Subject: 400 W servo motor to sell with our drives

Hello,

We make servo drives for builders of packaging machines, assembly machines and small robots. They now want drive and motor from one supplier. Please design an AC servo motor that we can have made under contract and sell under our name, 100,000 a year. It needs no holding brake. We aim at a factory cost of 60 euros.

It must give 400 W at 3,000 rpm (1.27 N m), 4.45 N m in peaks, and run up to 6,000 rpm. Our drive supplies up to 220 V three-phase, 2.4 A continuous and 9.5 A peak. Rated power has to hold in air at 40 °C with the motor bolted to a 250 x 250 x 6 mm aluminium plate. Cogging should stay under 2% of rated torque. The motor reports its absolute position within a turn over RS-485, from 5 V and 0.1 A.

It replaces motors on existing machines, so the front is fixed: 60 mm square flange, 50 h7 pilot 3 mm high, and four 5.5 mm holes on a 70 mm circle for M5 socket screws put in from the motor's side. The shaft is 14 h6, 30 mm long, with a 5 x 5 x 20 key and an M4 thread in its end. We have 105 mm behind the flange face and 46 mm above the shaft's axis, connectors included. Mass: 1.4 kg at most.

Belts pull sideways with 245 N, 5 mm from the shaft's end, and 74 N can act along it. The bearings should last 15,000 hours at 3,000 rpm under that pull. Gearbox oil may stand against the shaft, and machines get washed, so we need IP67 with the cables on.

Our cables plug straight into the motor. The power plug carries three phases, earth and two brake contacts, unused here; its two M2 screws are 23 mm apart. The encoder plug has seven contacts and M2 screws 15.8 mm apart. Earth must connect first.

Regards,
Product management, drives

**Design reasoning**

**Design decisions**

**1. Fit the torque between four screw heads.** M5 heads are 8.5 mm across and sit 24.75 mm from both centre planes, so the body must stay within 20.5 mm there. Corner channels at 20.3 mm clear them. A round stator of 55 mm then fits the 60 mm square, with 2.3 to 2.0 mm of wall at the flats along it. The rotor is 31.4 mm over its magnets, which are 38 mm long in all. Its surface must give 1.27 / (2π x 0.0157² x 0.038) = 22 kPa continuously and 76 kPa in peaks. That is dense, so copper in the slots decides the layout.

**2. Wind the coils outside the stator.** With a one-piece stator, a winding needle must pass between the coils. A 2 mm passage instead of our 0.25 mm gap costs each coil side 0.875 mm of depth, about 5 mm² of 19, and copper loss rises from 52 to some 70 W. I therefore split the iron into a star of twelve teeth and a yoke ring. Wound bobbins slide on from outside, then the yoke is pressed over. Both are stacks of 110 sheets of M270-35A, 0.35 mm thick, because the field alternates at 500 Hz at 6,000 rpm. The bobbins are PPS-GF40, which bears winding heat and soldering.

**3. Let 220 V at 6,000 rpm set the turns.** Each phase has four coils of 64 turns in 0.5 mm wire. The torque constant needed is 1.27 / 2.4 = 0.53 N m/A, which makes 0.53 x 628 / √3 = 192 V between lines at top speed with hot magnets. Cold ones, 11% stronger, make some 213 V, so more than about 66 turns would exceed the supply. At an estimated 2.2 ohm a phase cold, the hot copper loses 3 x 2.4² x 2.2 x 1.37 = 52 W.

**4. Cancel the cogging in the rotor.** Ten poles against twelve teeth cog every 6°. Two magnet rows set 3° apart oppose each other's main ripple. This takes plain arc magnets, twenty of them, cheaper than skewed ones. At 6,000 rpm each 2.9 g magnet pulls outward with about 16 N; glue and a glass-tape wrap hold it. The wrap clears the stator by 0.25 mm a side. A tab on every rotor sheet sits in a shaft groove and carries the torque.

**5. Choose a front bearing that passes through the stator.** The bearing centres are 62.6 mm apart and the belt pulls 34.9 mm ahead of the front one. It carries 245 x 97.5 / 62.6 = 382 N, the rear one 137 N. A 35 mm bearing would have to sit in the housing first, with the shaft pushed into it blind. A 6002, 32 mm across, passes the 32.2 mm bore already on the shaft. With a catalogue rating of 5.6 kN it lasts (5,600 / 382)³ million turns, about 17,500 h. It floats under a wave washer giving 55 N/mm x 0.9 mm = 50 N. The rear 6000 is fixed by a retainer. The C45 shaft sees 245 x 34.9 / 331 mm³ = 26 MPa in bending at the front bearing, before notch effects. A notch factor of 3 makes it 78 MPa; C45 endures some 280.

**6. Read the angle without a second set of bearings.** An encoder with its own bearings and coupling, taken as 25 mm long, would start in the shield's pocket and end at 78 + 25 + 1.8 = 105 mm, which leaves no slack. It also costs more. A reflective glass disc on the motor's own shaft, read by a sensor on the board behind it, fits the 11.2 mm between the shield's pocket and the cover's end wall. The disc is centred to 0.003 mm as the shaft runs. At the 11.7 mm track radius that leaves 0.003 / 11.7 rad, or 53 arc seconds, which is measured and stored on the board.

**7. Make body and flange one casting.** An extruded tube needs a separate front flange, with another joint to seal and align. At 100,000 a year a die pays for itself: 80,000 euros of tooling, as an assumption, is 0.80 a motor in the first year. The A380 housing has 0.55° of draft outside and at least 0.25 mm of stock on turned faces. It is shrunk on the stator 0.09 mm tight, of which about 0.025 mm is left at 110 °C with the bore at its largest. On a 2 mm wall that presses with about 2.3 MPa; at a friction of 0.1 it holds some 40 N m, against the 4.45 N m peak.

**8. Give every joint its own stop.** The O-ring and the cover and power gaskets are squeezed 20%, the encoder gasket 25%, all by hard faces instead of screw torque. The oil seal's spring side faces the gearbox.

**9. Run the phases as solid metal.** Loose leads need hand work in a narrow space. Each phase contact is one flat brass stamping, from the plug's blade through a window in the housing to a pin on the connection board. Its 1.2 x 0.61 mm arm carries 2.4 A at 3.3 A/mm². The earth blade stands 0.6 mm higher than the phases. Only five thin encoder wires remain; they loop behind the board to a small plug.

**Making**

- Die-cast A380, painted and machined: housing, rear shield.
- Moulded PBT-GF30 V0: encoder cover, both connectors. Moulded PPS-GF40: bobbins, encoder bracket. Moulded TPE: shipping caps.
- Stamped: laminations, bearing retainer, power and earth contacts. The sheets' varnish bonds them when baked, so no welds are needed.
- Cold-headed brass: coil pins, signal contacts.
- Etched FR4: connection board, encoder board.
- Turned: shaft, hardened under the seal lip and ground; balance rings; disc hub.
- Pressed in flat moulds: gaskets, whose webs are too narrow to die-cut cleanly.
- Bought: bearings, oil seal, O-ring, wave washer, NdFeB magnets, code disc, key, wire, resin, screws, inserts.

**Assembly**

1. Bake the packs, wind the bobbins, slide them on the star, press on the yoke, solder the connection board and pot the stator.
2. Heat the housing to 200 °C and shrink it on.
3. Build and balance the rotor. Add the front bearing, retainer, rear bearing and shield.
4. Press on the disc hub with the shaft's output end on an anvil, so no ball carries the force.
5. Fit the earth contact and power connector; solder the three legs from the open rear.
6. Drop in the wave washer, guide in the rotor, screw down the shield and press in the oil seal.
7. Fit the bracket, centre and glue the disc, mount the board and calibrate.
8. Plug in the harness, close the cover, add key and shipping caps.

For service, the cover lifts far enough to unplug the harness. A new disc or board means calibrating again.

**Check against the brief**

- 400 W, 1.27 N m at 2.4 A, 4.45 N m at 9.5 A: to be tested; the iron saturates near the peak.
- 6,000 rpm on 220 V: not shown. Cold magnets leave 7 V, but the winding alone drops √3 x 2.4 x 2.2 = 9 V at rated current. The torque available there is to be worked out and tested; your drive may have to weaken the field.
- Rated power at 40 °C: to be tested. I estimate 105 °C at the housing, 115 °C in the class F winding and 95 °C at the encoder board. The board's plug is rated for 105 °C, so this is the tightest thermal margin. The housing will burn skin; neither a warning label nor your name plate is in the model yet.
- Cogging under 2%; position, RS-485 and 0.1 A: to be tested.
- Flange, pilot, holes, shaft, key and end thread: met. M5 heads clear the housing by 0.2 mm. At one corner the gusset under the encoder connector's seat stands 0.7 mm in a head's straight path, so that screw goes into its channel from the side; a 4 mm key still passes.
- Length behind the flange: met, 91 mm. Height above the axis: met, 41.3 mm with caps.
- Mass: met by estimate, 1.2 kg.
- 245 N and 74 N: met for shaft and bearings.
- 15,000 h: met for fatigue, about 17,500 h at the front bearing and some 20,000 h at the rear one, which also takes the 74 N and the washer's 50 N; grease life at this heat is to be tested.
- IP67: to be tested with both plugs screwed down; the caps only keep dust out. The power connector's thin base bends between its screws, where I expect 14 to 18% squeeze; if it leaks, the base must be thicker.
- Gearbox oil: the FKM seal suits it; leakage is to be tested.
- Plug screws 23 and 15.8 mm apart, earth first: met. That your cables plug straight in isn't shown: I need your plugs' drawings to check shrouds, keys and contact positions.
- 60 euros: not costed; pieces and assembly must be priced before release. The castings, straight magnets, bearingless encoder and solid phase contacts serve it.

One more weak spot: cold, the shrink fit puts an average 71,000 x 0.09 / 55 = 116 MPa round the housing. The wall under the power connector is only 1.5 mm, and 0.8 mm below its screw holes. It sees more: 116 x 2 / 1.5 = 155 MPa, and 290 MPa below the holes, while A380 yields at about 160. The connector's seat must rise some 1.4 mm, which the height allows, to leave 2 mm there; then it needs cold-cycle tests.

design.py (build123d, millimetres) builds the pieces and their assembly, and ends with product, the parts list, where each made piece names the folder of its shop programs. Its other words: bodies: what moves as one, the first standing still; joins: how the copies of a body hold; joints: a tree, each at 0 in the pose drawn; flexible: thin and springy; cables: drawn only; order: each copy with the way it comes from, and how far; show: about six seconds of the product at work; stands: false if it is held, hung or bolted down; mounted: what a wall, door or bench holds; in_place: wound, tied or threaded where it sits; carries: the load of its use; yearly: how many are made in a year; spec: the ratings, loads, sizes and flows of such a product; drives: what moves each axis; tools: tool points with their payload. Part 1 of 2:

FILE: design.py
"""AC servo motor: 400 W, 60 mm frame, 3000 rpm, optical encoder, bulkhead connectors, no brake.

The motor's frame: Z runs along the shaft with 0 on the flange face, Y is up, X is across.
Connectors, their gaskets and their caps are built upright: x along the shaft, y across, z up.
"""
import functools
import math

from build123d import *


# ---- Flange and housing: 60 mm servo flange, pilot 50 h7, four 5.5 holes on PCD 70
HALF = 30
AXIS_HEIGHT = HALF
FLANGE_T, FLANGE_R, FLANGE_EDGE = 7.5, 6, 0.6
PARTING_Z, FLANGE_BEVEL = -0.8, 39
MOUNT_PCD, MOUNT_D, MOUNT_SINK_D = 70, 5.5, 6.5
PILOT_D, PILOT_H = 50, 3
HOUSING_Z = -74.5
HOUSING_DRAFT = 0.55
CHANNEL, ROUND_WALL_R = 20.3, 30.2          # corner channels clear an M5 socket head
SCREW_EAR_R, PLAIN_EAR_R, CHANNEL_R = 3.3, 1.9, 0.5
STOCK = 0.4                                 # on cast faces that are machined
LEAD_IN = 0.4
SEAL_D, SEAL_FLOOR_Z = 38, -3
NOSE_HOLE_D, WASHER_Z = 25, -4.2
FRONT_HUB_R, FRONT_HUB_Z, FRONT_WALL_Z = 18.8, -13.6, -2.8
SEAL_BOSS_R, SEAL_BOSS_Z = 22, -5.5
CORE_DRAFT = 1
REGISTER_D, REGISTER_Z = 55.4, -69.5
SHIELD_SCREW = (-26.6, 16.9)                # one of four, in a pinwheel
SHIELD_THREAD, SHIELD_DRILL = 8, 10

# ---- Bearings: 6002 in front, floating; 6000 behind, fixed
FRONT_BEARING = dict(bore=15, outside=32, width=9, inner=20.4, outer=20.8)
REAR_BEARING = dict(bore=10, outside=26, width=8, inner=15.1, outer=15.5)
BALL_D, RACEWAY = 4.76, 0.7
FRONT_BEARING_Z = -14.4                     # its rear face
REAR_BEARING_Z = -76.5                      # its rear face
RETAINER_Z = REAR_BEARING_Z + REAR_BEARING["width"]
REAR_HUB_Z = RETAINER_Z - 0.2               # the hub ends short, so that the retainer clamps the outer ring
WASHER_OUT, WASHER_IN, WASHER_T, WASHER_WAVES = 31.4, 26.4, 0.4, 3
WASHER_ROOM = WASHER_Z - FRONT_BEARING_Z - FRONT_BEARING["width"]
WASHER_FREE, WASHER_BITE = 2.1, 0.3         # 55 N/mm, so 50 N as fitted

# ---- Stator: a toothed star in a yoke ring, twelve tooth coils
SLOTS, SHEET_T, SHEETS = 12, 0.35, 110      # measured over its varnish
STACK = SHEET_T * SHEETS                    # each pack is stacked to this height within half a sheet, whatever its count
STACK_Z = -18.6
STACK_END_Z, STACK_MID_Z = STACK_Z - STACK, STACK_Z - STACK / 2
STATOR_D, STATOR_BORE = 55, 32.2
SHRINK_FIT = 0.09                           # in a 55 H6 bore: 0.025 of it is left at 110 C
TOOTH_W, TOOTH_ROOT, TOOTH_TIP, BRIDGE = 4.2, 16.7, 25.5, (16.46, 2.6)
YOKE_FLAT, TOOTH_FIT, PUNCH_R = 24.8, 0.02, 0.25    # each tooth is tight in its notch, at the tip and across
FIRST_TOOTH = 105
TEETH = [FIRST_TOOTH + k * 360 / SLOTS for k in range(SLOTS)]
BOBBIN_WALL, BOBBIN_PLAY, BOBBIN_END_PLAY, FORMER_R = 0.8, 0.05, 0.25, 0.4
BOBBIN_OUT = YOKE_FLAT - BOBBIN_PLAY
BOBBIN_END = 24
INNER_CHEEK, OUTER_CHEEK = (4.4, 22.9), (6.35, BOBBIN_END)          # half width, half length
CHANNEL_FROM, CHANNEL_TO = TOOTH_ROOT + BOBBIN_WALL, BOBBIN_OUT - BOBBIN_WALL
LINER_T, LINER_LAP = 0.13, 1.2              # aramid paper along the tooth, turned up both cheeks
BLOCK_OUT, BLOCK_HALF = 26.5, 3.4
TURNS, COPPER_D, WIRE_D = 64, 0.5, 0.544    # layers of 11, 10, 11, 11, 11, 7 and 3; the room takes 65
COIL_BUILD, COIL_GAP = 3.5, 0.25            # seven layers deep at the yoke; resin between two coils
PIN_D, PIN_L, PIN_CHAMFER, PIN_SUNK, PIN_AT = 1, 5.5, 0.15, 3, (25.3, 2.1)
LINK_T, LINK_OUT_R, LINK_IN_R, LINK_HOLE_D = 1.2, 26.8, 16.7, 1.2
LINK_Z = STACK_MID_Z - BOBBIN_END - 0.6     # the connection board's front face
TERMINAL_Y, TERMINAL_Z = 20.3, LINK_Z + 0.3         # three more pins stand out of the potting, for the power contacts
POTTING_FRONT_R, POTTING_FRONT_Z, POTTING_REAR_R, POTTING_REAR_Z, POTTING_GAP = 25.9, -13.2, 27.35, -65.1, 0.4

# ---- Rotor: ten poles in two rows, three degrees apart
POLES, SKEW = 10, 3
CORE_R, CORE_BORE, RIB_W, RIB_H = 12.7, 16, 0.7, 0.5
LIGHTENING_R, LIGHTENING_D = 10.4, 2.6
DRIVE_TAB_W, DRIVE_TAB_Y, DRIVE_GROOVE_W, DRIVE_GROOVE_Y = 3.4, 7.2, 3.5, 7     # a tab of each lamination in a groove of the shaft
MAGNET_T, MAGNET_EDGE, MAGNET_ARC = 3, 1.6, 32
MAGNET_L = 19                               # shorter than the shortest pack; each row lies against its balance ring
AIR_GAP = 0.25
WRAP_R = STATOR_BORE / 2 - AIR_GAP
PRESS = 0.02
RING_D, RING_BORE, RING_T = 29, CORE_BORE - PRESS, 3    # twice as tight as the core, as aluminium grows more when hot

# ---- Shaft: end 14 h6 x 30 with a DIN 6885 key 5 x 5 x 20 and an M4 end thread
SHAFT_D, SHAFT_END, SHAFT_CHAMFER = 14, 30, 0.6
KEY_W, KEY_L, KEYWAY_DEPTH, KEY_HOLE = 5, 20, 3, 7.5
KEYWAY_FIT = 0.02                           # the keyway is P9
END_THREAD, END_DRILL = 15, 17.5
JOURNAL_Z = WASHER_Z - 0.8                  # the 15 mm journal begins here, so the bearing passes clear of the seal's track
COLLAR_D, COLLAR_Z = 18, STACK_Z + RING_T
NECK_D, NECK_Z = 13, STACK_END_Z - RING_T - 0.7
TAIL_D, TAIL_Z, TAIL_THREAD, TAIL_DRILL = 8, -80, 7, 9
BEARING_FIT = 0.004                         # both journals are k5, for bearings of normal clearance

# ---- Rear shield
SHIELD_Z, SHIELD_DRAFT = -79.3, 2.2
SPIGOT_Z, SPIGOT_IN_R, WEB_Z = -70, 24.4, -75
SPIGOT_PLAY = 0.03
ORING_BORE, ORING_CORD, GROOVE_W, GROOVE_Z = 53, 1.5, 2, -71.4
REAR_HUB_R, BOSS_D, SHOULDER_D = 15.6, 6, 22
POCKET_D, POCKET_Z = 40, -78
COVER_SPIGOT_D, COVER_SPIGOT_Z = 45.2, -80.8
RETAINER_SCREW_R = 16.3
RETAINER_ANGLES, BRACKET_ANGLES = (60, 180, 300), (90, 270)
BRACKET_SCREW_R, BRACKET_BOSS_Z = 17.1, -72.5
SHIELD_HOLE_D, INNER_HOLE_D = 3.2, 2.9
RETAINER_AF, RETAINER_BORE, RETAINER_T = 34.4, 22, 2.66     # a hexagon, whose flat keeps 2.4 from the phase terminals
COVER_SCREW = (-26.8, 11.2)                             # one of four, in a pinwheel

# ---- Encoder
HUB_D, HUB_FLANGE_D, HUB_FLANGE_T = 13, 16, 1.2
DISC_D, DISC_BORE, DISC_T, DISC_Z = 27, 12, 0.8, -80.7
DISC_SHIFT = 0.1                            # room to centre the disc's tracks on the running shaft
HUB_END_Z, HUB_BORE_Z, HUB_SCREW_HOLE = -82.5, -80.5, 3.4
BRACKET_T, BRACKET_BORE = 1.5, 17.2
POST_R, POST_D, POST_ANGLES, POST_PILOT = 17.3, 4.8, (0, 120, 240), 1.8
TRACK_R, SENSOR_ANGLE = 11.7, 330           # a reflective sensor with its own LED, 1.5 behind the disc
PEG_R, PEG_ANGLES, PEG_POST_D, PEG_D = 18, (SENSOR_ANGLE, SENSOR_ANGLE - 180), 3.2, 1.6     # two pegs set the sensor over the tracks
ENCODER_BOARD_Z, ENCODER_BOARD_T, ENCODER_BOARD_D, ENCODER_BOARD_BORE = -84, 1.2, 41, 7
BOARD_HOLE_D = 2.4
SOCKET_AT, SOCKET_SIZE = (-13.7, 2.5), (7, 5.4, 3.1)    # Molex Pico-Clasp, five ways
SOCKET_TURN, SOCKET_MOUTH, PLUG_GRIP = 90, 3.5, 1.8     # its mouth faces the axis

# ---- Encoder cover
COVER_Z, COVER_WALL = -91, 1.8
DRUM_R, DRUM_END_R, DRUM_EDGE, DRUM_ROOM_R, TOWER_BLEND = 26.2, 23.7, 1, 21.8, 6
PAD_FLAT, PAD_FROM, PAD_Z, PAD_RIM, PAD_FLOOR = 29.2, -19.5, -85.6, 1.6, 2.2
EAR_Z, EAR_R = -83.6, 2.4
MOULD_DRAFT, FIT_DRAFT = 1, 0.6
TOWER = [(-19.6, 6), (-19.6, 23.8), (-21.4, 26.8), (-21.4, 31), (-7, 31), (-7, 6)]
GUSSET = [(-20.8, 26.4), (-24.2, 28.7), (-24.2, 31), (-20.8, 31)]
GUSSET_Z = -87
TOP_PAD = (6.4, 13.6, 29.7)                 # the raised ear on top: from, to, height
SEAT_Y0, SEAT_Y, SEAT_W, SEAT_Z0, SEAT_Z1, SEAT_R = 29.5, 33, 22, -75.3, -90.4, 1.8
COVER_GASKET_R, COVER_GASKET_T, REBATE_R, REBATE = (22.7, 24.1), 1, 24.9, 0.8

# ---- Encoder connector and its cap
ENC_X, ENC_Z = -13.7, -83.4
ENC_WINDOW = (5.2, 9.4)
ENC_BODY, ENC_WINGS, ENC_FLANGE_T = (8.7, 16.4), (5, 22), 1.6
ENC_GASKET_T, ENC_GASKET_FITTED = 1.6, 1.2                          # thick, as both its faces are moulded
ENC_SHROUD, ENC_SHROUD_WALL, ENC_H = (7, 11.6), 1, 5.5
ENC_SCREW_Y, INSERT_D, INSERT_L = 7.9, 3, 3
JACK_D, JACK_H, JACK_L, JACK_THREAD = 3.5, 3.8, 6, 3                # jack screws, tapped for the plug's two M2 screws
ENC_CONTACTS = [(-1, -3.3), (-1, -1.1), (-1, 1.1), (-1, 3.3), (1, -2.2), (1, 0), (1, 2.2)]
ENC_CAP_H, ENC_CAP_WALL, ENC_LID, ENC_LID_T, ENC_LID_SHIFT = 8.3, 1, (13.7, 25.4), 1.6, 1.5
ENC_CAP_STEP = 0.4                          # the skirt's far front corner is square, but for this step
CAP_RIB_W, CAP_RIB_PITCH, CAP_BEAD = 1.4, 3.2, (3.2, 0.3, 0.9)      # ribs grip the shroud; beads (long, deep, high) catch under the wings

# ---- Power connector and its cap
POWER_Z, PAD_Y = -58.6, 29
GASKET_T, GASKET_FITTED, STOP_D = 1, 0.8, 3.8           # a stop under each screw sets the squeeze
GASKET_LAND = 1.3                                       # how much of its width lies under the base
BASE, BASE_R, BASE_T, BASE_CORNER_T, BASE_CORNER = (22, 33), 2.2, 1.9, 1.6, (4.4, 11.6)
BASE_SCREWS = (15.6, 28)
BASE_THREAD, BASE_DRILL = 3.3, 4            # blind, so that no water follows the screws in
PAD, PAD_R = (22.8, 33.8), 2.6
SHROUD_Y = 2.2                              # the shroud stands off centre, beside the earth screw
SHROUD, SHROUD_WALL, SHROUD_H = (13.9, 17.9), 1.3, 8.4
POSTS, POST_Y = (5.9, 28.8), 11.5
FLOOR_Z, FLOOR_T = 1.6, 2
BARRIER = (5.8, 0.8, 1)                     # ribs that lengthen the creepage between the phases
BLADE_W, BLADE_T, BLADE_POINT = 1.5, 0.61, 0.35
BARB = (0.15, 0.9, 1.7)                                 # on both edges of a phase blade: how proud, its step and its ramp's end over the shoulder
BLADE_X, BLADE_PITCH, BLADE_TOP, EARTH_LEAD = -1, 4, 7.5, 0.6           # the earth blade is longer, and mates first
*PHASE_Y, EARTH_BLADE_Y = [SHROUD_Y + BLADE_PITCH * (k - 1.5) for k in range(4)]        # U, V, W, earth
ARM_W, ARM_SHOULDER, LEG_X = 1.2, 0.6, -8               # each blade runs on as an arm and a leg, down to its terminal
BRAKE_CONTACTS = [(3.2, SHROUD_Y - 4), (3.2, SHROUD_Y + 4)]
WINDOW, WINDOW_AT, WINDOW_R = (11.8, 14), (-3.2, PHASE_Y[1]), 2.5
SKIRT_T, SKIRT_PLAY, SKIRT_DEPTH = 0.9, 0.1, 5.3        # it lines the window behind the legs
EARTH_X, EARTH_W, EARTH_Y, EARTH_ROOM = 12.3, 5.8, 28.1, 1
EARTH_HOLE_D, EARTH_TAB, EARTH_BEND_R, EARTH_PLAY = 2.7, 2.5, 0.6, 0.15
LOCK_WASHER = dict(bore=2.7, outside=5.5, thick=0.4, teeth=9)           # DIN 6798 A
EYE_W, EYE_Y = EARTH_W - 0.2, EARTH_Y + LOCK_WASHER["thick"]
EARTH_BEND_Y = EARTH_BLADE_Y - EARTH_X + BLADE_T / 2 + EARTH_BEND_R
EARTH_BLADE_H = PAD_Y + GASKET_FITTED + BLADE_TOP + EARTH_LEAD - EYE_Y
POWER_CAP_WALL, POWER_CAP_H, POWER_LID_T, TAB_Y = 1.2, 7.7, 1.1, -18.2
CAP_GRIP, CAP_EDGE = 0.2, 0.4
SIGNAL_PIN = dict(d=1, collar=1.6, collar_t=0.4, shank=3.2, pin=3.7)
CONTACT_KNURL = (-1.6, -0.2)

# ---- Oil seal 14 x 38 x 5, its open side outward
SEAL_FRONT_Z, SEAL_WEB_Z, SEAL_RIM_R, SEAL_RIBS = 2, -1.8, 16.8, 12
LIP_R, LIP_Z, GARTER_R, GARTER_Z, GARTER_D = 11, 2.5, 10.7, 1.4, 1.1

TAP_DRILL = {2: 1.6, 2.5: 2.05, 3: 2.5, 4: 3.3}
PITCH = {2: 0.4, 2.5: 0.45, 3: 0.5, 4: 0.7}
DRILL_POINT = 140
UP = (Align.CENTER, Align.CENTER, Align.MIN)
DOWN = (Align.CENTER, Align.CENTER, Align.MAX)


def tan(degrees):
    return math.tan(math.radians(degrees))


def polar(radius, degrees):
    return radius * math.cos(math.radians(degrees)), radius * math.sin(math.radians(degrees))


def spun(point, degrees):
    return polar(math.hypot(*point), math.degrees(math.atan2(point[1], point[0])) + degrees)


def pinwheel(point):
    return [spun(point, -90 * k) for k in range(4)]


def at_z(z):
    return Plane.XY.offset(z)


def top_plane(y, z=0.0, x=0.0):
    """A plane on top of the motor, with a connector's x, y and z."""
    return Plane((x, y, z), x_dir=(0, 0, 1), z_dir=(0, 1, 0))


def profile(*points):
    """Half a section, from (radius, z) points."""
    with BuildSketch(Plane.XZ) as half:
        with BuildLine():
            Polyline(*points, close=True)
        make_face()
    return half.sketch


def outline(points, z):
    with BuildSketch(at_z(z)) as face:
        with BuildLine():
            Polyline(*points, close=True)
        make_face()
    return face.sketch


def drafted(plan, height, angle):
    """A level sketch drawn up or down by height, its walls leaning in by angle."""
    way = Vector(0, 0, math.copysign(1, height))
    with BuildPart() as prism:
        extrude(plan, amount=abs(height), dir=way)
        draft(prism.faces().filter_by(Plane.XY, reverse=True), Plane(plan.center(), z_dir=way), angle)
    return prism.part


def blind_thread(size, thread, drill, mouth, way):
    """Half section of a tapped hole that enters at z = mouth and runs along way."""
    core, sink = TAP_DRILL[size] / 2, size / 2 + 0.3
    point = drill + core / tan(DRILL_POINT / 2)
    steps = [(0, 0), (sink, 0), (size / 2, 0.3), (size / 2, thread), (core, thread), (core, drill), (0, point)]
    return profile(*[(r, mouth + way * depth) for r, depth in steps])


def frame_outline(z, inset=0.0):
    """The section of housing and shield: four flats, and a channel in each corner."""
    half, wall = HALF - inset, CHANNEL - inset
    with BuildSketch(at_z(z)) as section:
        Circle(ROUND_WALL_R - inset)
        Rectangle(50, 50, mode=Mode.INTERSECT)
        Rectangle(2 * half, 2 * wall)
        Rectangle(2 * wall, 2 * half)
        for corner, radius in (((-half, wall), SCREW_EAR_R - inset), ((-half, -wall), PLAIN_EAR_R - inset)):
            fillet([section.vertices().sort_by_distance((*p, 0))[0] for p in pinwheel(corner)], radius)
        fillet([v for v in section.vertices() if math.hypot(v.X, v.Y) < ROUND_WALL_R - inset + 0.01], CHANNEL_R + inset)
    return section.sketch


def winged(body, wings, radius, inner, z=0.0, y=0.0, grow=0.0):
    """The plan of a connector: a block with a narrower wing at each end. Its corners have radius, the wings' roots inner."""
    with BuildSketch(at_z(z)) as plan:
        with Locations((0, y)):
            RectangleRounded(body[0] + 2 * grow, body[1] + 2 * grow, radius + grow * bool(inner))
            RectangleRounded(wings[0] + 2 * grow, wings[1] + 2 * grow, radius + grow * bool(inner))
        roots = [v for v in plan.vertices() if abs(abs(v.X) - wings[0] / 2 - grow) < 0.01 and abs(abs(v.Y - y) - body[1] / 2 - grow) < 0.01]
        if inner:
            fillet(roots, inner - grow)
    return plan.sketch


# ------------------------------------------------------------------ housing
def housing_core():
    """Half a section of the cast room: the stator's bore, the bearing hub and the pocket round it."""
    mouth_r = STATOR_D / 2 - 0.25
    floor_r = mouth_r - (FRONT_WALL_Z - HOUSING_Z + STOCK) * tan(CORE_DRAFT)
    seat_r = FRONT_BEARING["outside"] / 2 - STOCK
    core = profile((0, WASHER_Z), (NOSE_HOLE_D / 2 - 0.5, WASHER_Z), (NOSE_HOLE_D / 2 - 0.4, WASHER_Z - STOCK), (seat_r - 0.5, WASHER_Z - STOCK),
                   (seat_r + 0.1, FRONT_HUB_Z), (FRONT_HUB_R, FRONT_HUB_Z), (FRONT_HUB_R + 0.6, SEAL_BOSS_Z - 1.5),
                   (SEAL_BOSS_R - 0.3, SEAL_BOSS_Z + 0.5), (SEAL_BOSS_R, FRONT_WALL_Z), (floor_r, FRONT_WALL_Z),
                   (mouth_r, HOUSING_Z - STOCK), (0, HOUSING_Z - STOCK))
    return core.face().fillet_2d(1, [v for v in core.vertices() if FRONT_HUB_R + 0.1 < v.X < mouth_r - 0.1 or v.X == seat_r - 0.5])


@functools.cache
def housing_casting():
    with BuildPart() as casting:
        with BuildSketch(at_z(PARTING_Z), mode=Mode.PRIVATE) as flange:
            RectangleRounded(2 * HALF, 2 * HALF, FLANGE_R)
        add(drafted(flange.sketch, STOCK - PARTING_Z, FLANGE_BEVEL))
        add(drafted(flange.sketch, -FLANGE_T - PARTING_Z, HOUSING_DRAFT))
        fillet(casting.edges().group_by(Axis.Z)[0], FLANGE_EDGE)
        add(drafted(frame_outline(PARTING_Z), HOUSING_Z - STOCK - PARTING_Z, HOUSING_DRAFT))
        root = PILOT_D / 2 + STOCK + 0.2
        pilot = profile((0, 0), (root + 1, 0), (root + 1, STOCK), (root, STOCK), (root - 0.2, PILOT_H), (0, PILOT_H))
        revolve(pilot.face().fillet_2d(0.6, pilot.vertices().sort_by_distance((root, 0, STOCK))[:1]), Axis.Z)
        # Front core: the seal's bore
        revolve(profile((0, PILOT_H), (SEAL_D / 2 - 0.25, PILOT_H), (SEAL_D / 2 - 0.75, SEAL_FLOOR_Z + STOCK),
                        (NOSE_HOLE_D / 2 - 0.3, SEAL_FLOOR_Z + STOCK), (NOSE_HOLE_D / 2 - 0.5, WASHER_Z), (0, WASHER_Z)), Axis.Z, mode=Mode.SUBTRACT)
        revolve(housing_core(), Axis.Z, mode=Mode.SUBTRACT)
    return casting.part


def earth_slot():
    """From the earth screw into the window."""
    with BuildSketch() as slot:
        with Locations((BLADE_X, EARTH_X - EARTH_W / 2)):
            SlotCenterToCenter(EARTH_W, EARTH_W, rotation=90)
    return slot.sketch


def make_housing():
    pilot, seal, bore, register = PILOT_D / 2, SEAL_D / 2, STATOR_D / 2, REGISTER_D / 2
    seat, hole = FRONT_BEARING["outside"] / 2, NOSE_HOLE_D / 2
    with BuildPart() as housing:
        add(housing_casting())
        # Turned: flange face and pilot; seal bore, bearing seat, stator bore, register and rear face
        revolve(profile((45, 0), (pilot, 0), (pilot, PILOT_H - LEAD_IN), (pilot - LEAD_IN - 1, PILOT_H + 1), (45, PILOT_H + 1)), Axis.Z, mode=Mode.SUBTRACT)
        revolve(profile((0, PILOT_H), (seal + 0.3, PILOT_H), (seal, PILOT_H - 0.8), (seal, SEAL_FLOOR_Z), (hole, SEAL_FLOOR_Z), (hole, WASHER_Z),
                        (seat, WASHER_Z), (seat, FRONT_HUB_Z + LEAD_IN), (seat + LEAD_IN, FRONT_HUB_Z), (seat + LEAD_IN, STACK_Z),
                        (bore, STACK_Z), (bore, REGISTER_Z + 0.6), (register, REGISTER_Z), (register, HOUSING_Z + 0.8), (register + 0.3, HOUSING_Z),
                        (45, HOUSING_Z), (45, HOUSING_Z - 1), (0, HOUSING_Z - 1)), Axis.Z, mode=Mode.SUBTRACT)
        with PolarLocations(MOUNT_PCD / 2, 4, 45):
            CounterSinkHole(MOUNT_D / 2, MOUNT_SINK_D / 2, FLANGE_T + 1, 90)
        with Locations(*pinwheel(SHIELD_SCREW)):
            add(tapped_hole(3, SHIELD_THREAD, SHIELD_DRILL, HOUSING_Z, 1), mode=Mode.SUBTRACT)
        # Milled on top: the connector's seat, the window for the contacts' legs, a bare seat for the earth contact
        with BuildSketch(top_plane(PAD_Y, POWER_Z)):
            RectangleRounded(*PAD, PAD_R)
        extrude(amount=2, mode=Mode.SUBTRACT)
        with BuildSketch(top_plane(PAD_Y, POWER_Z)):
            with Locations(WINDOW_AT):
                RectangleRounded(*WINDOW, WINDOW_R)
        extrude(amount=-5, mode=Mode.SUBTRACT)
        with BuildSketch(top_plane(PAD_Y, POWER_Z)):
            add(earth_slot())
        extrude(amount=EARTH_Y - PAD_Y, mode=Mode.SUBTRACT)
        with Locations(top_plane(PAD_Y, POWER_Z)):
            with GridLocations(*BASE_SCREWS, 2, 2):
                add(tapped_hole(2, BASE_THREAD, BASE_DRILL, 0, -1), mode=Mode.SUBTRACT)
            with Locations((BLADE_X, EARTH_X)):
                Cylinder(1.25, 8, align=DOWN, mode=Mode.SUBTRACT)
    return housing.part


def tapped_hole(*sizes):
    with BuildPart() as hole:
        revolve(blind_thread(*sizes), Axis.Z)
    return hole.part


# ------------------------------------------------------------------ rear shield
@functools.cache
def shield_casting():
    face, back, hub = HOUSING_Z + STOCK, SHIELD_Z - STOCK, REAR_HUB_Z + STOCK
    seat, spigot = REAR_BEARING["outside"] / 2 - STOCK, REGISTER_D / 2 + STOCK
    with BuildPart() as casting:
        extrude(frame_outline(face, (PARTING_Z - HOUSING_Z) * tan(HOUSING_DRAFT)), amount=back - face, taper=SHIELD_DRAFT)
        revolve(profile((0, face), (spigot + 0.1, face), (spigot - 0.1, SPIGOT_Z + STOCK), (0, SPIGOT_Z + STOCK)), Axis.Z)
        revolve(profile((0, back), (COVER_SPIGOT_D / 2 + STOCK, back), (COVER_SPIGOT_D / 2 + 0.3, COVER_SPIGOT_Z - STOCK), (0, COVER_SPIGOT_Z - STOCK)), Axis.Z)
        dish = profile((0, hub), (SPIGOT_IN_R + 0.5, hub), (SPIGOT_IN_R - 0.1, WEB_Z), (0, WEB_Z))
        revolve(dish.face().fillet_2d(1, dish.vertices().group_by(Axis.Z)[0].sort_by(Axis.X)[-1:]), Axis.Z, mode=Mode.SUBTRACT)
        # Bearing hub, with bosses for the screws of retainer and encoder bracket
        tube = profile((0, hub), (REAR_HUB_R, hub), (REAR_HUB_R + 0.5, WEB_Z), (REAR_HUB_R + 2, WEB_Z), (REAR_HUB_R + 2, WEB_Z - 1), (0, WEB_Z - 1))
        revolve(tube.face().fillet_2d(1, tube.vertices().sort_by_distance((REAR_HUB_R, 0, WEB_Z))[:1]), Axis.Z)
        for radius, angles, top in ((RETAINER_SCREW_R, RETAINER_ANGLES, hub), (BRACKET_SCREW_R, BRACKET_ANGLES, BRACKET_BOSS_Z)):
            with Locations(*[(*polar(radius, a), WEB_Z) for a in angles]):
                Cone(BOSS_D / 2 + (top - WEB_Z) * tan(4), BOSS_D / 2, top - WEB_Z, align=UP)
        revolve(profile((0, hub), (seat + 0.15, hub), (seat - 0.35, REAR_BEARING_Z + STOCK), (SHOULDER_D / 2 - 0.3, REAR_BEARING_Z + STOCK),
                        (SHOULDER_D / 2 - 0.5, POCKET_Z - STOCK), (POCKET_D / 2 - 0.6, POCKET_Z - STOCK), (POCKET_D / 2 - 0.3, COVER_SPIGOT_Z - STOCK),
                        (0, COVER_SPIGOT_Z - STOCK)), Axis.Z, mode=Mode.SUBTRACT)
    return casting.part


def make_rear_shield():
    spigot, root, seat = (REGISTER_D - SPIGOT_PLAY) / 2, ORING_BORE / 2, REAR_BEARING["outside"] / 2
    cover, pocket = COVER_SPIGOT_D / 2, POCKET_D / 2
    with BuildPart() as shield:
        add(shield_casting())
        # Turned from the front: joint face, spigot with its O-ring groove, hub face and bearing seat
        revolve(profile((45, HOUSING_Z), (spigot, HOUSING_Z), (spigot, GROOVE_Z - GROOVE_W), (root, GROOVE_Z - GROOVE_W), (root, GROOVE_Z),
                        (spigot, GROOVE_Z), (spigot, SPIGOT_Z - LEAD_IN), (spigot - LEAD_IN, SPIGOT_Z), (SPIGOT_IN_R - 2, SPIGOT_Z), (SPIGOT_IN_R - 2, REAR_HUB_Z),
                        (seat + LEAD_IN, REAR_HUB_Z), (seat, REAR_HUB_Z - LEAD_IN), (seat, REAR_BEARING_Z), (SHOULDER_D / 2, REAR_BEARING_Z),
                        (SHOULDER_D / 2, SHIELD_Z), (0, SHIELD_Z), (0, REAR_HUB_Z + 1), (45, REAR_HUB_Z + 1)), Axis.Z, mode=Mode.SUBTRACT)
        # Turned from behind: the cover's face and spigot, the encoder's pocket
        revolve(profile((45, SHIELD_Z), (cover, SHIELD_Z), (cover, COVER_SPIGOT_Z + LEAD_IN), (cover - LEAD_IN, COVER_SPIGOT_Z),
                        (pocket + LEAD_IN, COVER_SPIGOT_Z), (pocket, COVER_SPIGOT_Z + LEAD_IN), (pocket, POCKET_Z), (0, POCKET_Z),
                        (0, COVER_SPIGOT_Z - 1), (45, COVER_SPIGOT_Z - 1)), Axis.Z, mode=Mode.SUBTRACT)
        with BuildSketch(at_z(HOUSING_Z)):
            with Locations(*pinwheel(SHIELD_SCREW)):
                Circle(SHIELD_HOLE_D / 2)
            with Locations(*pinwheel(COVER_SCREW)):
                Circle(2.5 / 2)
        extrude(amount=SHIELD_Z - HOUSING_Z, mode=Mode.SUBTRACT)
        with BuildSketch(at_z(REAR_HUB_Z)):
            with Locations(*[polar(RETAINER_SCREW_R, a) for a in RETAINER_ANGLES]):
                Circle(INNER_HOLE_D / 2)
        extrude(amount=POCKET_Z - REAR_HUB_Z, mode=Mode.SUBTRACT)
        with BuildSketch(at_z(REAR_HUB_Z)):
            with Locations(*[polar(BRACKET_SCREW_R, a) for a in BRACKET_ANGLES]):
                Circle(2.5 / 2)
        extrude(amount=POCKET_Z - REAR_HUB_Z, mode=Mode.SUBTRACT)
    return shield.part


def make_bearing_retainer():
    with BuildPart() as retainer:
        with BuildSketch() as plan:
            RegularPolygon(RETAINER_AF / 2, 6, major_radius=False)
            fillet(plan.vertices(), BOSS_D / 2)
            Circle(RETAINER_BORE / 2, mode=Mode.SUBTRACT)
            with Locations(*[polar(RETAINER_SCREW_R, a) for a in RETAINER_ANGLES]):
                Circle(2.5 / 2, mode=Mode.SUBTRACT)
        extrude(amount=RETAINER_T)
    return retainer.part


# ------------------------------------------------------------------ stator
def star_corners():
    side = [BRIDGE, (TOOTH_ROOT, TOOTH_W / 2), (TOOTH_TIP, TOOTH_W / 2)]
    tooth = [(u, -v) for u, v in side] + side[::-1]
    return [spun(p, k * 360 / SLOTS) for k in range(SLOTS) for p in tooth]


def yoke_corners():
    v, floor = (TOOTH_W - TOOTH_FIT) / 2, TOOTH_TIP - TOOTH_FIT
    notch = [(YOKE_FLAT, -v), (floor, -v), (floor, v), (YOKE_FLAT, v), (YOKE_FLAT, YOKE_FLAT * tan(180 / SLOTS))]
    return [spun(p, k * 360 / SLOTS) for k in range(SLOTS) for p in notch]


@functools.cache
def make_star_lamination():
    with BuildPart() as star:
        with BuildSketch() as sheet:
            Polygon(*star_corners(), align=None)
            fillet(sheet.vertices(), PUNCH_R)
            Circle(STATOR_BORE / 2, mode=Mode.SUBTRACT)
        extrude(amount=SHEET_T)
    return star.part


@functools.cache
def make_yoke_lamination():
    with BuildPart() as yoke:
        with BuildSketch() as sheet:
            Circle((STATOR_D + SHRINK_FIT) / 2)
            Polygon(*yoke_corners(), align=None, mode=Mode.SUBTRACT)
            fillet([v for v in sheet.vertices() if math.hypot(v.X, v.Y) < STATOR_D / 2 - 1], PUNCH_R)
        extrude(amount=SHEET_T)
    return yoke.part


def former(u, grow):
    """The section that is wound on, at u along the tooth: as wide as the tooth, and longer by the bobbin's two end bars."""
    with BuildSketch(Plane.YZ.offset(u)) as section:
        RectangleRounded(TOOTH_W + 2 * (BOBBIN_PLAY + grow), STACK + 2 * (BOBBIN_END_PLAY + BOBBIN_WALL + grow), FORMER_R + grow)
    return section.sketch


def bobbin_window():
    with BuildPart() as window:
        with BuildSketch(Plane.YZ.offset(BOBBIN_OUT)):
            Rectangle(TOOTH_W + 2 * BOBBIN_PLAY, STACK + 2 * BOBBIN_END_PLAY)
        extrude(amount=TOOTH_ROOT - BOBBIN_OUT, taper=-FIT_DRAFT)
    return window.part


@functools.cache
def make_bobbin():
    """Its tooth lies along X. Two cheeks and two end bars; its sides are open, for the liner, which takes far less of the slot than a wall.
    The cheeks thin toward their edges, and the window widens toward the bore, for draft."""
    with BuildPart() as bobbin:
        extrude(former(TOOTH_ROOT, 0), amount=BOBBIN_OUT - TOOTH_ROOT)
        for face, way, (half, end) in ((TOOTH_ROOT, 1, INNER_CHEEK), (BOBBIN_OUT, -1, OUTER_CHEEK)):
            middle, edge = face + way * BOBBIN_WALL, face + way * (BOBBIN_WALL - half * tan(FIT_DRAFT))
            cheek = outline([(face, -half), (face, half), (edge, half), (middle, 0), (edge, -half)], 0)
            extrude(cheek, amount=end, both=True)
        # The block for the two pins stands over the yoke's rear face
        with BuildSketch(at_z(-STACK / 2 - BOBBIN_END_PLAY)):
            with Locations(((BOBBIN_OUT + BLOCK_OUT) / 2, 0)):
                Rectangle(BLOCK_OUT - BOBBIN_OUT, 2 * BLOCK_HALF)
        extrude(amount=STACK / 2 + BOBBIN_END_PLAY - BOBBIN_END)
        with Locations((PIN_AT[0], PIN_AT[1], -BOBBIN_END), (PIN_AT[0], -PIN_AT[1], -BOBBIN_END)):
            Cylinder((PIN_D - PRESS) / 2, PIN_SUNK, align=UP, mode=Mode.SUBTRACT)
        add(bobbin_window(), mode=Mode.SUBTRACT)
    return bobbin.part


@functools.cache
def make_slot_liner():
    """One turn of paper tape round the bobbin on the winding mandrel; its fringed edges turn up the cheeks."""
    with BuildPart() as liner:
        extrude(former(CHANNEL_FROM, LINER_T), amount=CHANNEL_TO - CHANNEL_FROM)
        for u in (CHANNEL_FROM, CHANNEL_TO - LINER_T):
            extrude(former(u, LINER_T + LINER_LAP), amount=LINER_T)
        extrude(former(TOOTH_ROOT, 0), amount=BOBBIN_OUT - TOOTH_ROOT, mode=Mode.SUBTRACT)
    return liner.part


def coil_room(start, end):
    """All that the winding may fill between two places along the tooth: it follows the slot's centre line, and is COIL_BUILD deep at the most."""
    half_pitch = 180 / SLOTS
    depth = end * tan(half_pitch) - COIL_GAP / 2 - TOOTH_W / 2 - BOBBIN_PLAY
    with BuildPart() as room:
        extrude(former(end, depth), amount=start - end, taper=half_pitch)
        extrude(former(TOOTH_ROOT, LINER_T + COIL_BUILD), amount=BOBBIN_OUT - TOOTH_ROOT, mode=Mode.INTERSECT)
    return room.part


def coil_ends():
    """Each end of the wire passes over the cheek and is wrapped round a pin."""
    exit_u, top = CHANNEL_TO - WIRE_D, -BOBBIN_END - WIRE_D
    with BuildPart() as ends:
        for v in (PIN_AT[1], -PIN_AT[1]):
            with Locations((exit_u, v, top)):
                Box(WIRE_D, WIRE_D, 2, align=UP)
            with BuildSketch(at_z(top)):
                with Locations(((exit_u + PIN_AT[0]) / 2, v)):
                    Rectangle(PIN_AT[0] - exit_u, WIRE_D)
                with Locations((PIN_AT[0], v)):
                    Circle(PIN_D / 2 + WIRE_D)
                    Circle(PIN_D / 2, mode=Mode.SUBTRACT)
            extrude(amount=WIRE_D)
    return ends.part


@functools.cache
def make_coil():
    # The turns are one solid
    with BuildPart() as coil:
        add(coil_room(CHANNEL_FROM, CHANNEL_TO))
        extrude(former(TOOTH_ROOT, LINER_T), amount=BOBBIN_OUT - TOOTH_ROOT, mode=Mode.SUBTRACT)
        for u in (CHANNEL_FROM, CHANNEL_TO - LINER_T):
            extrude(former(u, LINER_T + LINER_LAP), amount=LINER_T, mode=Mode.SUBTRACT)
        add(coil_ends())
    return coil.part


@functools.cache
def make_coil_pin():
    # The knurl that holds it in the bobbin is left plain
    with BuildPart() as pin:
        Cylinder(PIN_D / 2, PIN_L, align=UP)
        chamfer(pin.edges().filter_by(GeomType.CIRCLE), PIN_CHAMFER)
    return pin.part


def pin_places():
    """Each coil's start and end, seen from the front."""
    return [spun((PIN_AT[0], side * PIN_AT[1]), angle) for angle in TEETH for side in (-1, 1)]


def terminal_places():
    """U, V and W: each pin lies against the leg of its power contact."""
    return [(y - (BLADE_T + PIN_D) / 2, TERMINAL_Y) for y in PHASE_Y]


def link_outline():
    with BuildSketch() as plan:
        Circle(LINK_OUT_R)
        Circle(LINK_IN_R, mode=Mode.SUBTRACT)
    return plan.sketch


def make_connection_board():
    with BuildPart() as board:
        extrude(link_outline(), amount=LINK_T)
        with Locations(*pin_places(), *terminal_places()):
            Hole(LINK_HOLE_D / 2)
    return board.part


def make_potting():
    """Filled epoxy, cast under vacuum in a split cup round a mandrel, before the stator goes into the housing.
    It covers every turn and every joint on the board; only the three terminals stand out."""
    bore, step, half_pitch = STATOR_BORE / 2 + 0.05, FRONT_HUB_Z - POTTING_GAP, 180 / SLOTS
    side = [spun(p, -half_pitch) for p in (BRIDGE, (YOKE_FLAT, OUTER_CHEEK[0] - 0.3))]
    slot = [*side, (math.hypot(YOKE_FLAT, YOKE_FLAT * tan(half_pitch)), 0), *[(u, -v) for u, v in side[::-1]]]
    with BuildPart() as wound:
        add([make_bobbin(), coil_room(CHANNEL_FROM - 0.1, CHANNEL_TO + 0.1), coil_ends()])
    with BuildPart() as potting:
        revolve(profile((bore, STACK_Z), (POTTING_FRONT_R, STACK_Z), (POTTING_FRONT_R, POTTING_FRONT_Z), (FRONT_HUB_R + 2 * POTTING_GAP, POTTING_FRONT_Z),
                        (FRONT_HUB_R + POTTING_GAP, step), (bore, step)), Axis.Z)
        revolve(profile((bore, STACK_END_Z), (POTTING_REAR_R, STACK_END_Z), (POTTING_REAR_R, POTTING_REAR_Z), (bore, POTTING_REAR_Z)), Axis.Z)
        with BuildSketch(at_z(STACK_Z)):
            with PolarLocations(0, SLOTS, FIRST_TOOTH + half_pitch):
                Polygon(*slot, align=None)
        extrude(amount=-STACK)
        with Locations((0, 0, STACK_MID_Z)):
            with PolarLocations(0, SLOTS, FIRST_TOOTH):
                add(wound.part, mode=Mode.SUBTRACT)
        with Locations(*[(*p, STACK_MID_Z - BOBBIN_END + PIN_SUNK) for p in pin_places()], *[(*p, TERMINAL_Z) for p in terminal_places()]):
            Cylinder(PIN_D / 2, PIN_L, align=DOWN, mode=Mode.SUBTRACT)
        extrude(Pos(Z=LINK_Z) * link_outline(), amount=-LINK_T, mode=Mode.SUBTRACT)
    return potting.part


# ------------------------------------------------------------------ rotor
def shaft_profile():
    """(radius, z) from the output end to the tail."""
    end, front, collar = SHAFT_D / 2, (FRONT_BEARING["bore"] + BEARING_FIT) / 2, COLLAR_D / 2
    seat, neck, journal, tail = (CORE_BORE + PRESS) / 2, NECK_D / 2, (REAR_BEARING["bore"] + BEARING_FIT) / 2, (TAIL_D + PRESS) / 2
    step = REAR_BEARING_Z + 0.3
    return [(end - SHAFT_CHAMFER, SHAFT_END), (end, SHAFT_END - SHAFT_CHAMFER), (end, JOURNAL_Z + 1), (front, JOURNAL_Z),
            (front, FRONT_BEARING_Z), (collar, FRONT_BEARING_Z), (collar, COLLAR_Z), (seat, COLLAR_Z),
            (seat, NECK_Z + 0.6), (seat - 0.3, NECK_Z), (neck, NECK_Z), (neck, RETAINER_Z), (journal, RETAINER_Z),
            (journal, step + LEAD_IN), (journal - LEAD_IN, step), (tail, step), (tail, TAIL_Z + LEAD_IN), (tail - LEAD_IN, TAIL_Z)]


def make_shaft():
    with BuildPart() as shaft:
        revolve(profile((0, SHAFT_END), *shaft_profile(), (0, TAIL_Z)), Axis.Z)
        revolve(blind_thread(4, END_THREAD, END_DRILL, SHAFT_END, -1), Axis.Z, mode=Mode.SUBTRACT)
        revolve(blind_thread(3, TAIL_THREAD, TAIL_DRILL, TAIL_Z, 1), Axis.Z, mode=Mode.SUBTRACT)
        with BuildSketch(top_plane(SHAFT_D / 2 - KEYWAY_DEPTH, SHAFT_END)):
            SlotOverall(2 * KEY_L, KEY_W - KEYWAY_FIT)
        extrude(amount=KEY_W, mode=Mode.SUBTRACT)
        with BuildSketch(top_plane(DRIVE_GROOVE_Y, NECK_Z)):
            SlotCenterPoint((0, 0), (STACK_Z - NECK_Z, 0), DRIVE_GROOVE_W)
        extrude(amount=2, mode=Mode.SUBTRACT)
    return shaft.part


def make_key():
    """It lies along -x from its square end; the M3 hole lifts it out."""
    with BuildPart() as key:
        with BuildSketch():
            SlotOverall(2 * KEY_L, KEY_W)
            split(bisect_by=Plane.YZ, keep=Keep.BOTTOM)
        extrude(amount=KEY_W)
        chamfer(key.edges().group_by(Axis.Z)[-1], 0.3)
        with Locations((-KEY_HOLE, 0, KEY_W)):
            CounterSinkHole(1.5, 1.7, counter_sink_angle=90)
    return key.part


@functools.cache
def make_rotor_lamination():
    """Its poles stand half the skew off the tab, so the rear half of the stack, turned over, gives the other half."""
    with BuildPart() as lamination:
        with BuildSketch() as sheet:
            Circle(CORE_R)
            with PolarLocations(CORE_R, POLES, 180 / POLES + SKEW / 2):
                Rectangle(2 * RIB_H, RIB_W)         # ribs that set the magnets' pitch
            fillet([v for v in sheet.vertices() if math.hypot(v.X, v.Y) > CORE_R + RIB_H / 2], PUNCH_R)
            Circle(CORE_BORE / 2, mode=Mode.SUBTRACT)
            with Locations((0, DRIVE_TAB_Y)):
                RectangleRounded(DRIVE_TAB_W, 2, PUNCH_R, align=(Align.CENTER, Align.MIN))
            with PolarLocations(LIGHTENING_R, POLES, SKEW / 2):
                Circle(LIGHTENING_D / 2, mode=Mode.SUBTRACT)
        extrude(amount=SHEET_T)
    return lamination.part


def magnet_section():
    edge = MAGNET_ARC / 2
    with BuildSketch() as section:
        with BuildLine():
            ThreePointArc(polar(CORE_R, -edge), (CORE_R, 0), polar(CORE_R, edge))
            Line(polar(CORE_R, edge), polar(CORE_R + MAGNET_EDGE, edge))
            ThreePointArc(polar(CORE_R + MAGNET_EDGE, edge), (CORE_R + MAGNET_T, 0), polar(CORE_R + MAGNET_EDGE, -edge))
            Line(polar(CORE_R + MAGNET_EDGE, -edge), polar(CORE_R, -edge))
        make_face()
    return section.sketch


def make_magnet():
    with BuildPart() as magnet:
        extrude(magnet_section(), amount=MAGNET_L)
    return magnet.part


def make_rotor_wrap():
    """Glass tape; its resin fills the hollows between the magnets' crowns."""
    with BuildPart() as wrap:
        for row in (0, 1):
            with BuildSketch(at_z(row * STACK / 2)):
                Circle(WRAP_R)
                Circle(CORE_R + MAGNET_EDGE + 0.1, mode=Mode.SUBTRACT)
                with PolarLocations(0, POLES, (row - 0.5) * SKEW):
                    add(magnet_section(), mode=Mode.SUBTRACT)
            extrude(amount=STACK / 2)
    return wrap.part


def make_balance_ring():
    with BuildPart() as ring:
        with BuildSketch():
            Circle(RING_D / 2)
            Circle(RING_BORE / 2, mode=Mode.SUBTRACT)
        extrude(amount=RING_T)
        chamfer(ring.edges().filter_by(GeomType.CIRCLE), LEAD_IN)
    return ring.part


# ------------------------------------------------------------------ bearings and seals
def make_inner_ring(bearing):
    bore, rim, width = bearing["bore"] / 2, bearing["inner"] / 2, bearing["width"]
    with BuildPart() as ring:
        revolve(profile((bore, 0.3), (bore + 0.3, 0), (rim, 0), (rim, width), (bore + 0.3, width), (bore, width - 0.3)), Axis.Z)
        with Locations((0, 0, width / 2)):
            Torus(rim + BALL_D / 2 - RACEWAY, BALL_D / 2 + 0.02, mode=Mode.SUBTRACT)
    return ring.part


def make_outer_ring(bearing):
    """With its seals, which stand back from the faces, and the track of its balls, which reach into the inner raceway."""
    # Balls, cage and seals are one with the ring
    bore, rim, width = bearing["outer"] / 2, bearing["outside"] / 2, bearing["width"]
    shoulder = rim - 2.4
    with BuildPart() as ring:
        revolve(profile((bore, 0.3), (shoulder, 0.3), (shoulder, 0), (rim - 0.3, 0), (rim, 0.3), (rim, width - 0.3), (rim - 0.3, width),
                        (shoulder, width), (shoulder, width - 0.3), (bore, width - 0.3)), Axis.Z)
        with Locations((0, 0, width / 2)):
            Torus(bearing["inner"] / 2 + BALL_D / 2 - RACEWAY, BALL_D / 2)
    return ring.part


def make_wave_washer():
    # Pressed down from its free height, and drawn a few tenths into the faces that it presses on
    swing, steps = WASHER_ROOM + WASHER_BITE - WASHER_T, 12
    with BuildPart() as wave:
        for k in range(steps + 1):
            angle, lift = 360 / WASHER_WAVES * k / steps, swing * math.sin(math.pi * k / steps) ** 2
            with BuildSketch(Plane.XZ.rotated((0, 0, angle))):
                with Locations(((WASHER_OUT + WASHER_IN) / 4, lift + WASHER_T / 2)):
                    Rectangle((WASHER_OUT - WASHER_IN) / 2, WASHER_T)
        loft()
    with BuildPart() as washer:
        with PolarLocations(0, WASHER_WAVES):
            add(wave.part)
    return washer.part

def make_oil_seal():
    rim, shaft = SEAL_D / 2, SHAFT_D / 2
    with BuildPart() as seal:
        revolve(profile((rim - 0.4, SEAL_FLOOR_Z), (rim + 0.08, SEAL_FLOOR_Z + 0.8), (rim + 0.08, SEAL_FRONT_Z - 0.3), (rim - 0.3, SEAL_FRONT_Z),
                        (SEAL_RIM_R, SEAL_FRONT_Z), (SEAL_RIM_R - 0.3, SEAL_WEB_Z), (LIP_R - 0.4, SEAL_WEB_Z), (LIP_R - 0.6, -0.3),
                        (LIP_R + 0.2, 0.1), (LIP_R + 0.2, 0.6), (LIP_R - 0.5, 0.9), (LIP_R - 0.5, 1.9), (LIP_R, 2.1), (LIP_R, LIP_Z), (LIP_R - 1.6, LIP_Z),
                        (shaft + 0.9, LIP_Z - 0.4), (shaft - 0.15, 1), (shaft + 0.9, -0.5), (shaft + 0.9, SEAL_FLOOR_Z)), Axis.Z)
        with BuildSketch(Plane.XZ.offset(-0.4)) as rib:
            Polygon((LIP_R - 0.8, SEAL_WEB_Z - 0.2), (SEAL_RIM_R + 0.2, SEAL_WEB_Z - 0.2), (SEAL_RIM_R + 0.2, SEAL_FRONT_Z - 0.2),
                    (SEAL_RIM_R - 0.4, SEAL_FRONT_Z - 0.2), (SEAL_RIM_R - 0.8, SEAL_WEB_Z + 0.6), (LIP_R - 0.8, SEAL_WEB_Z + 0.6), align=None)
        one_rib = extrude(rib.sketch, amount=0.8, dir=(0, -1, 0), mode=Mode.PRIVATE)
        with PolarLocations(0, SEAL_RIBS, 15):
            add(one_rib)
        with Locations((0, 0, GARTER_Z)):
            Torus(GARTER_R, GARTER_D / 2, mode=Mode.SUBTRACT)
    return seal.part


def make_garter_spring():
    with BuildPart() as spring:
        Torus(GARTER_R, GARTER_D / 2)
    return spring.part


def make_o_ring():
    with BuildPart() as ring:
        Torus((ORING_BORE + ORING_CORD) / 2, ORING_CORD / 2)
    return ring.part


# ------------------------------------------------------------------ encoder
def hub_profile():
    """(radius, z) of the outside, from the bearing to the rear end."""
    flange, seat = DISC_Z + HUB_FLANGE_T, DISC_BORE / 2 - DISC_SHIFT
    return [(HUB_D / 2 - 0.3, REAR_BEARING_Z), (HUB_D / 2, REAR_BEARING_Z - 0.3), (HUB_D / 2, flange), (HUB_FLANGE_D / 2, flange),
            (HUB_FLANGE_D / 2, DISC_Z), (seat, DISC_Z), (seat, HUB_END_Z + 0.3), (seat - 0.3, HUB_END_Z)]


def make_disc_hub():
    with BuildPart() as hub:
        revolve(profile(*hub_profile(), (HUB_SCREW_HOLE / 2, HUB_END_Z), (HUB_SCREW_HOLE / 2, HUB_BORE_Z), (TAIL_D / 2, HUB_BORE_Z),
                        (TAIL_D / 2, REAR_BEARING_Z - 0.3), (TAIL_D / 2 + 0.3, REAR_BEARING_Z)), Axis.Z)
    return hub.part


def make_code_disc():
    with BuildPart() as disc:
        with BuildSketch():
            Circle(DISC_D / 2)
            Circle(DISC_BORE / 2, mode=Mode.SUBTRACT)
        extrude(amount=DISC_T)
    return disc.part


def make_encoder_bracket():
    """A ring in the shield's pocket, with three posts for the board's screws and two for its pegs."""
    top = POCKET_Z - BRACKET_T
    with BuildPart() as bracket:
        with BuildSketch(at_z(POCKET_Z)):
            Circle(POCKET_D / 2 - 0.05)
            Circle(BRACKET_BORE / 2, mode=Mode.SUBTRACT)
            for angle in RETAINER_ANGLES:           # the retainer's screw heads clock it
                with Locations(polar(RETAINER_SCREW_R + 2, angle)):
                    SlotCenterToCenter(4, 5.2, rotation=angle, mode=Mode.SUBTRACT)
        extrude(amount=-BRACKET_T, taper=MOULD_DRAFT)
        with BuildSketch(at_z(top)):
            with Locations(*[polar(POST_R, a) for a in POST_ANGLES]):
                Circle(POST_D / 2)
            with Locations(*[polar(PEG_R, a) for a in PEG_ANGLES]):
                Circle(PEG_POST_D / 2)
        extrude(amount=ENCODER_BOARD_Z - top, taper=MOULD_DRAFT)
        with Locations(*[(*polar(PEG_R, a), ENCODER_BOARD_Z) for a in PEG_ANGLES]):
            Cylinder(PEG_D / 2 - 0.02, ENCODER_BOARD_T + 0.3, align=DOWN)
        chamfer(bracket.edges().group_by(Axis.Z)[0], 0.3)
        with Locations(*[(*polar(POST_R, a), POCKET_Z) for a in POST_ANGLES]):
            Cone(POST_PILOT / 2 + 0.03, POST_PILOT / 2 - 0.04, POCKET_Z - ENCODER_BOARD_Z, align=DOWN, mode=Mode.SUBTRACT)
        with Locations(*[(*polar(BRACKET_SCREW_R, a), POCKET_Z) for a in BRACKET_ANGLES]):
            Cylinder(INNER_HOLE_D / 2, BRACKET_T, align=DOWN, mode=Mode.SUBTRACT)
    return bracket.part


def behind(point):
    """Where a point of the motor's X and Y lies on the encoder board, whose top faces rearward."""
    return -point[0], point[1]


def make_encoder_board():
    with BuildPart() as board:
        with BuildSketch():
            Circle(ENCODER_BOARD_D / 2)
            Circle(ENCODER_BOARD_BORE / 2, mode=Mode.SUBTRACT)
            with Locations(*[behind(polar(POST_R, a)) for a in POST_ANGLES]):
                Circle(BOARD_HOLE_D / 2, mode=Mode.SUBTRACT)
            with Locations(*[behind(polar(PEG_R, a)) for a in PEG_ANGLES]):
                Circle(PEG_D / 2, mode=Mode.SUBTRACT)
        extrude(amount=ENCODER_BOARD_T)
    return board.part


def plug_tongue():
    with BuildPart() as tongue:
        with Locations((0, SOCKET_MOUTH, 0.45)):
            Box(SOCKET_SIZE[0] - 1.2, SOCKET_SIZE[1] - 1.8, 2, align=(Align.CENTER, Align.MAX, Align.MIN))
    return tongue.part


def make_harness_socket():
    """Its mouth faces +y."""
    with BuildPart() as socket:
        with Locations((0, SOCKET_MOUTH)):
            Box(*SOCKET_SIZE, align=(Align.CENTER, Align.MAX, Align.MIN))
        add(plug_tongue(), mode=Mode.SUBTRACT)
    return socket.part


def make_harness_plug():
    with BuildPart() as plug:
        add(plug_tongue())
        with Locations((0, SOCKET_MOUTH, 0.1)):
            Box(SOCKET_SIZE[0], PLUG_GRIP, SOCKET_SIZE[2] - 0.1, align=(Align.CENTER, Align.MIN, Align.MIN))
    return plug.part


# ------------------------------------------------------------------ encoder cover
def above_seat_foot():
    """All that lies over the seat's underside, which rises both ways from the joint face, for draft."""
    with BuildPart() as room:
        with BuildSketch(Plane.ZY.offset(-ENC_X)):
            rise = 40 * tan(0.7)
            Polygon((SHIELD_Z - 40, SEAT_Y0 + rise), (SHIELD_Z, SEAT_Y0), (SHIELD_Z + 40, SEAT_Y0 + rise), (SHIELD_Z + 40, 80), (SHIELD_Z - 40, 80), align=None)
        extrude(amount=SEAT_W / 2 + 2, both=True)
    return room.part


def cover_pad():
    """One of the four pads: a rim on the shield's outline, cored from behind, and an ear for a screw."""
    ear_y = COVER_SCREW[1] + EAR_R
    with BuildPart() as pad:
        with BuildSketch(at_z(SHIELD_Z)) as plan:
            Polygon((-PAD_FLAT, PAD_FROM), (-14, PAD_FROM), (-14, ear_y), (-PAD_FLAT, ear_y), align=None)
            outer = plan.vertices().group_by(Axis.X)[0].sort_by(Axis.Y)
            fillet(outer[-1], EAR_R)
            fillet(plan.vertices().sort_by_distance((-PAD_FLAT, PAD_FROM, 0))[0], 1.2)
        extrude(amount=PAD_Z - SHIELD_Z, taper=MOULD_DRAFT)
        with BuildSketch(at_z(EAR_Z)):
            with Locations((-PAD_FLAT + 5, COVER_SCREW[1] + 2.2)):
                Rectangle(24, 10)
        extrude(amount=-4, taper=-2, mode=Mode.SUBTRACT)
        with BuildSketch(at_z(SHIELD_Z - PAD_FLOOR)):
            with Locations((-PAD_FLAT + PAD_RIM, PAD_FROM + PAD_RIM)):
                RectangleRounded(20, COVER_SCREW[1] - PAD_FROM - 2 * PAD_RIM - 2.8, 0.8, align=(Align.MIN, Align.MIN))
        extrude(amount=-5, taper=-MOULD_DRAFT, mode=Mode.SUBTRACT)
    return pad.part


def cover_room():
    """The room for the encoder, with a rebate for the gasket at its mouth."""
    section = profile((0, SHIELD_Z), (REBATE_R + 0.05, SHIELD_Z), (REBATE_R, SHIELD_Z - REBATE), (COVER_SPIGOT_D / 2 + 0.15, SHIELD_Z - REBATE),
                      (DRUM_ROOM_R, COVER_Z + COVER_WALL), (0, COVER_Z + COVER_WALL))
    with BuildPart() as room:
        revolve(section.face().fillet_2d(0.8, section.vertices().group_by(Axis.Z)[0].sort_by(Axis.X)[-1:]), Axis.Z)
    return room.part


def make_encoder_cover():
    with BuildPart() as seat:
        with BuildSketch(top_plane(SEAT_Y0 - 0.1, (SEAT_Z0 + SEAT_Z1) / 2, ENC_X)):
            RectangleRounded(SEAT_Z0 - SEAT_Z1, SEAT_W, SEAT_R)
        extrude(amount=SEAT_Y - SEAT_Y0 + 0.1, taper=MOULD_DRAFT)
        add(above_seat_foot(), mode=Mode.INTERSECT)
    with BuildPart() as cover:
        drum = profile((0, SHIELD_Z), (DRUM_R, SHIELD_Z), (DRUM_END_R, COVER_Z), (0, COVER_Z))
        revolve(drum.face().fillet_2d(DRUM_EDGE, drum.vertices().group_by(Axis.Z)[0].sort_by(Axis.X)[-1:]), Axis.Z)
        # The tower carries the connector's seat out over the shield, and blends into the drum
        extrude(outline(TOWER, SHIELD_Z), amount=SHIELD_Z - SEAT_Z1 - 0.4, dir=(0, 0, -1), taper=MOULD_DRAFT)
        crease = (TOWER[0][0], math.sqrt(((DRUM_R + DRUM_END_R) / 2) ** 2 - TOWER[0][0] ** 2), (SHIELD_Z + COVER_Z) / 2)
        fillet(cover.edges().sort_by_distance(crease)[0], TOWER_BLEND)
        with PolarLocations(0, 4):
            add(cover_pad())
        with BuildSketch(at_z(SHIELD_Z)):
            with Locations((TOP_PAD[0], TOP_PAD[2])):
                RectangleRounded(TOP_PAD[1] - TOP_PAD[0] + 0.1, 1.6, 0.3, align=(Align.MIN, Align.MAX))
        extrude(amount=EAR_Z - SHIELD_Z, taper=MOULD_DRAFT)
        filler = [(TOWER[-1][0] - 1, PAD_FLAT - 1), (ENC_X + SEAT_W / 2 - 0.5, PAD_FLAT - 1), (ENC_X + SEAT_W / 2 - 0.5, 31), (TOWER[-1][0] - 1, 31)]
        for corners, end in ((GUSSET, GUSSET_Z), (filler, PAD_Z)):
            extrude(outline(corners, SHIELD_Z), amount=SHIELD_Z - end, dir=(0, 0, -1), taper=MOULD_DRAFT)
        add(seat.part)
        add(cover_room(), mode=Mode.SUBTRACT)
        with Locations(*[(*p, SHIELD_Z) for p in pinwheel(COVER_SCREW)]):
            Cone(1.35, 1.4, SHIELD_Z - EAR_Z, align=DOWN, mode=Mode.SUBTRACT)
        with BuildSketch(top_plane(SEAT_Y, ENC_Z, ENC_X)):
            RectangleRounded(*ENC_WINDOW, 1)
        extrude(amount=-21, taper=MOULD_DRAFT, mode=Mode.SUBTRACT)
        with Locations(top_plane(SEAT_Y, ENC_Z, ENC_X)):
            with GridLocations(0, 2 * ENC_SCREW_Y, 1, 2):
                Cylinder(INSERT_D / 2, INSERT_L + 1, align=DOWN, mode=Mode.SUBTRACT)
    return cover.part


def make_cover_gasket():
    with BuildPart() as gasket:
        with BuildSketch():
            Circle(COVER_GASKET_R[1])
            Circle(COVER_GASKET_R[0], mode=Mode.SUBTRACT)
        extrude(amount=COVER_GASKET_T)
    return gasket.part


# ------------------------------------------------------------------ connectors
def contact_profile(pin):
    """(radius, z) from tail to tip. The collar stands on the floor at z = 0, and takes the plug's push."""
    r, collar = pin["d"] / 2, pin["collar"] / 2
    return [(0, -pin["shank"]), (r - 0.15, -pin["shank"]), (r, 0.3 - pin["shank"]), (r, 0), (collar, 0), (collar, pin["collar_t"]), (r, pin["collar_t"]),
            (r, pin["pin"] - r), (r / 2, pin["pin"]), (0, pin["pin"])]


def make_signal_contact():
    # The knurl on the shank, which holds against the plug's pull, is left plain
    with BuildPart() as contact:
        revolve(profile(*contact_profile(SIGNAL_PIN)), Axis.Z)
    return contact.part
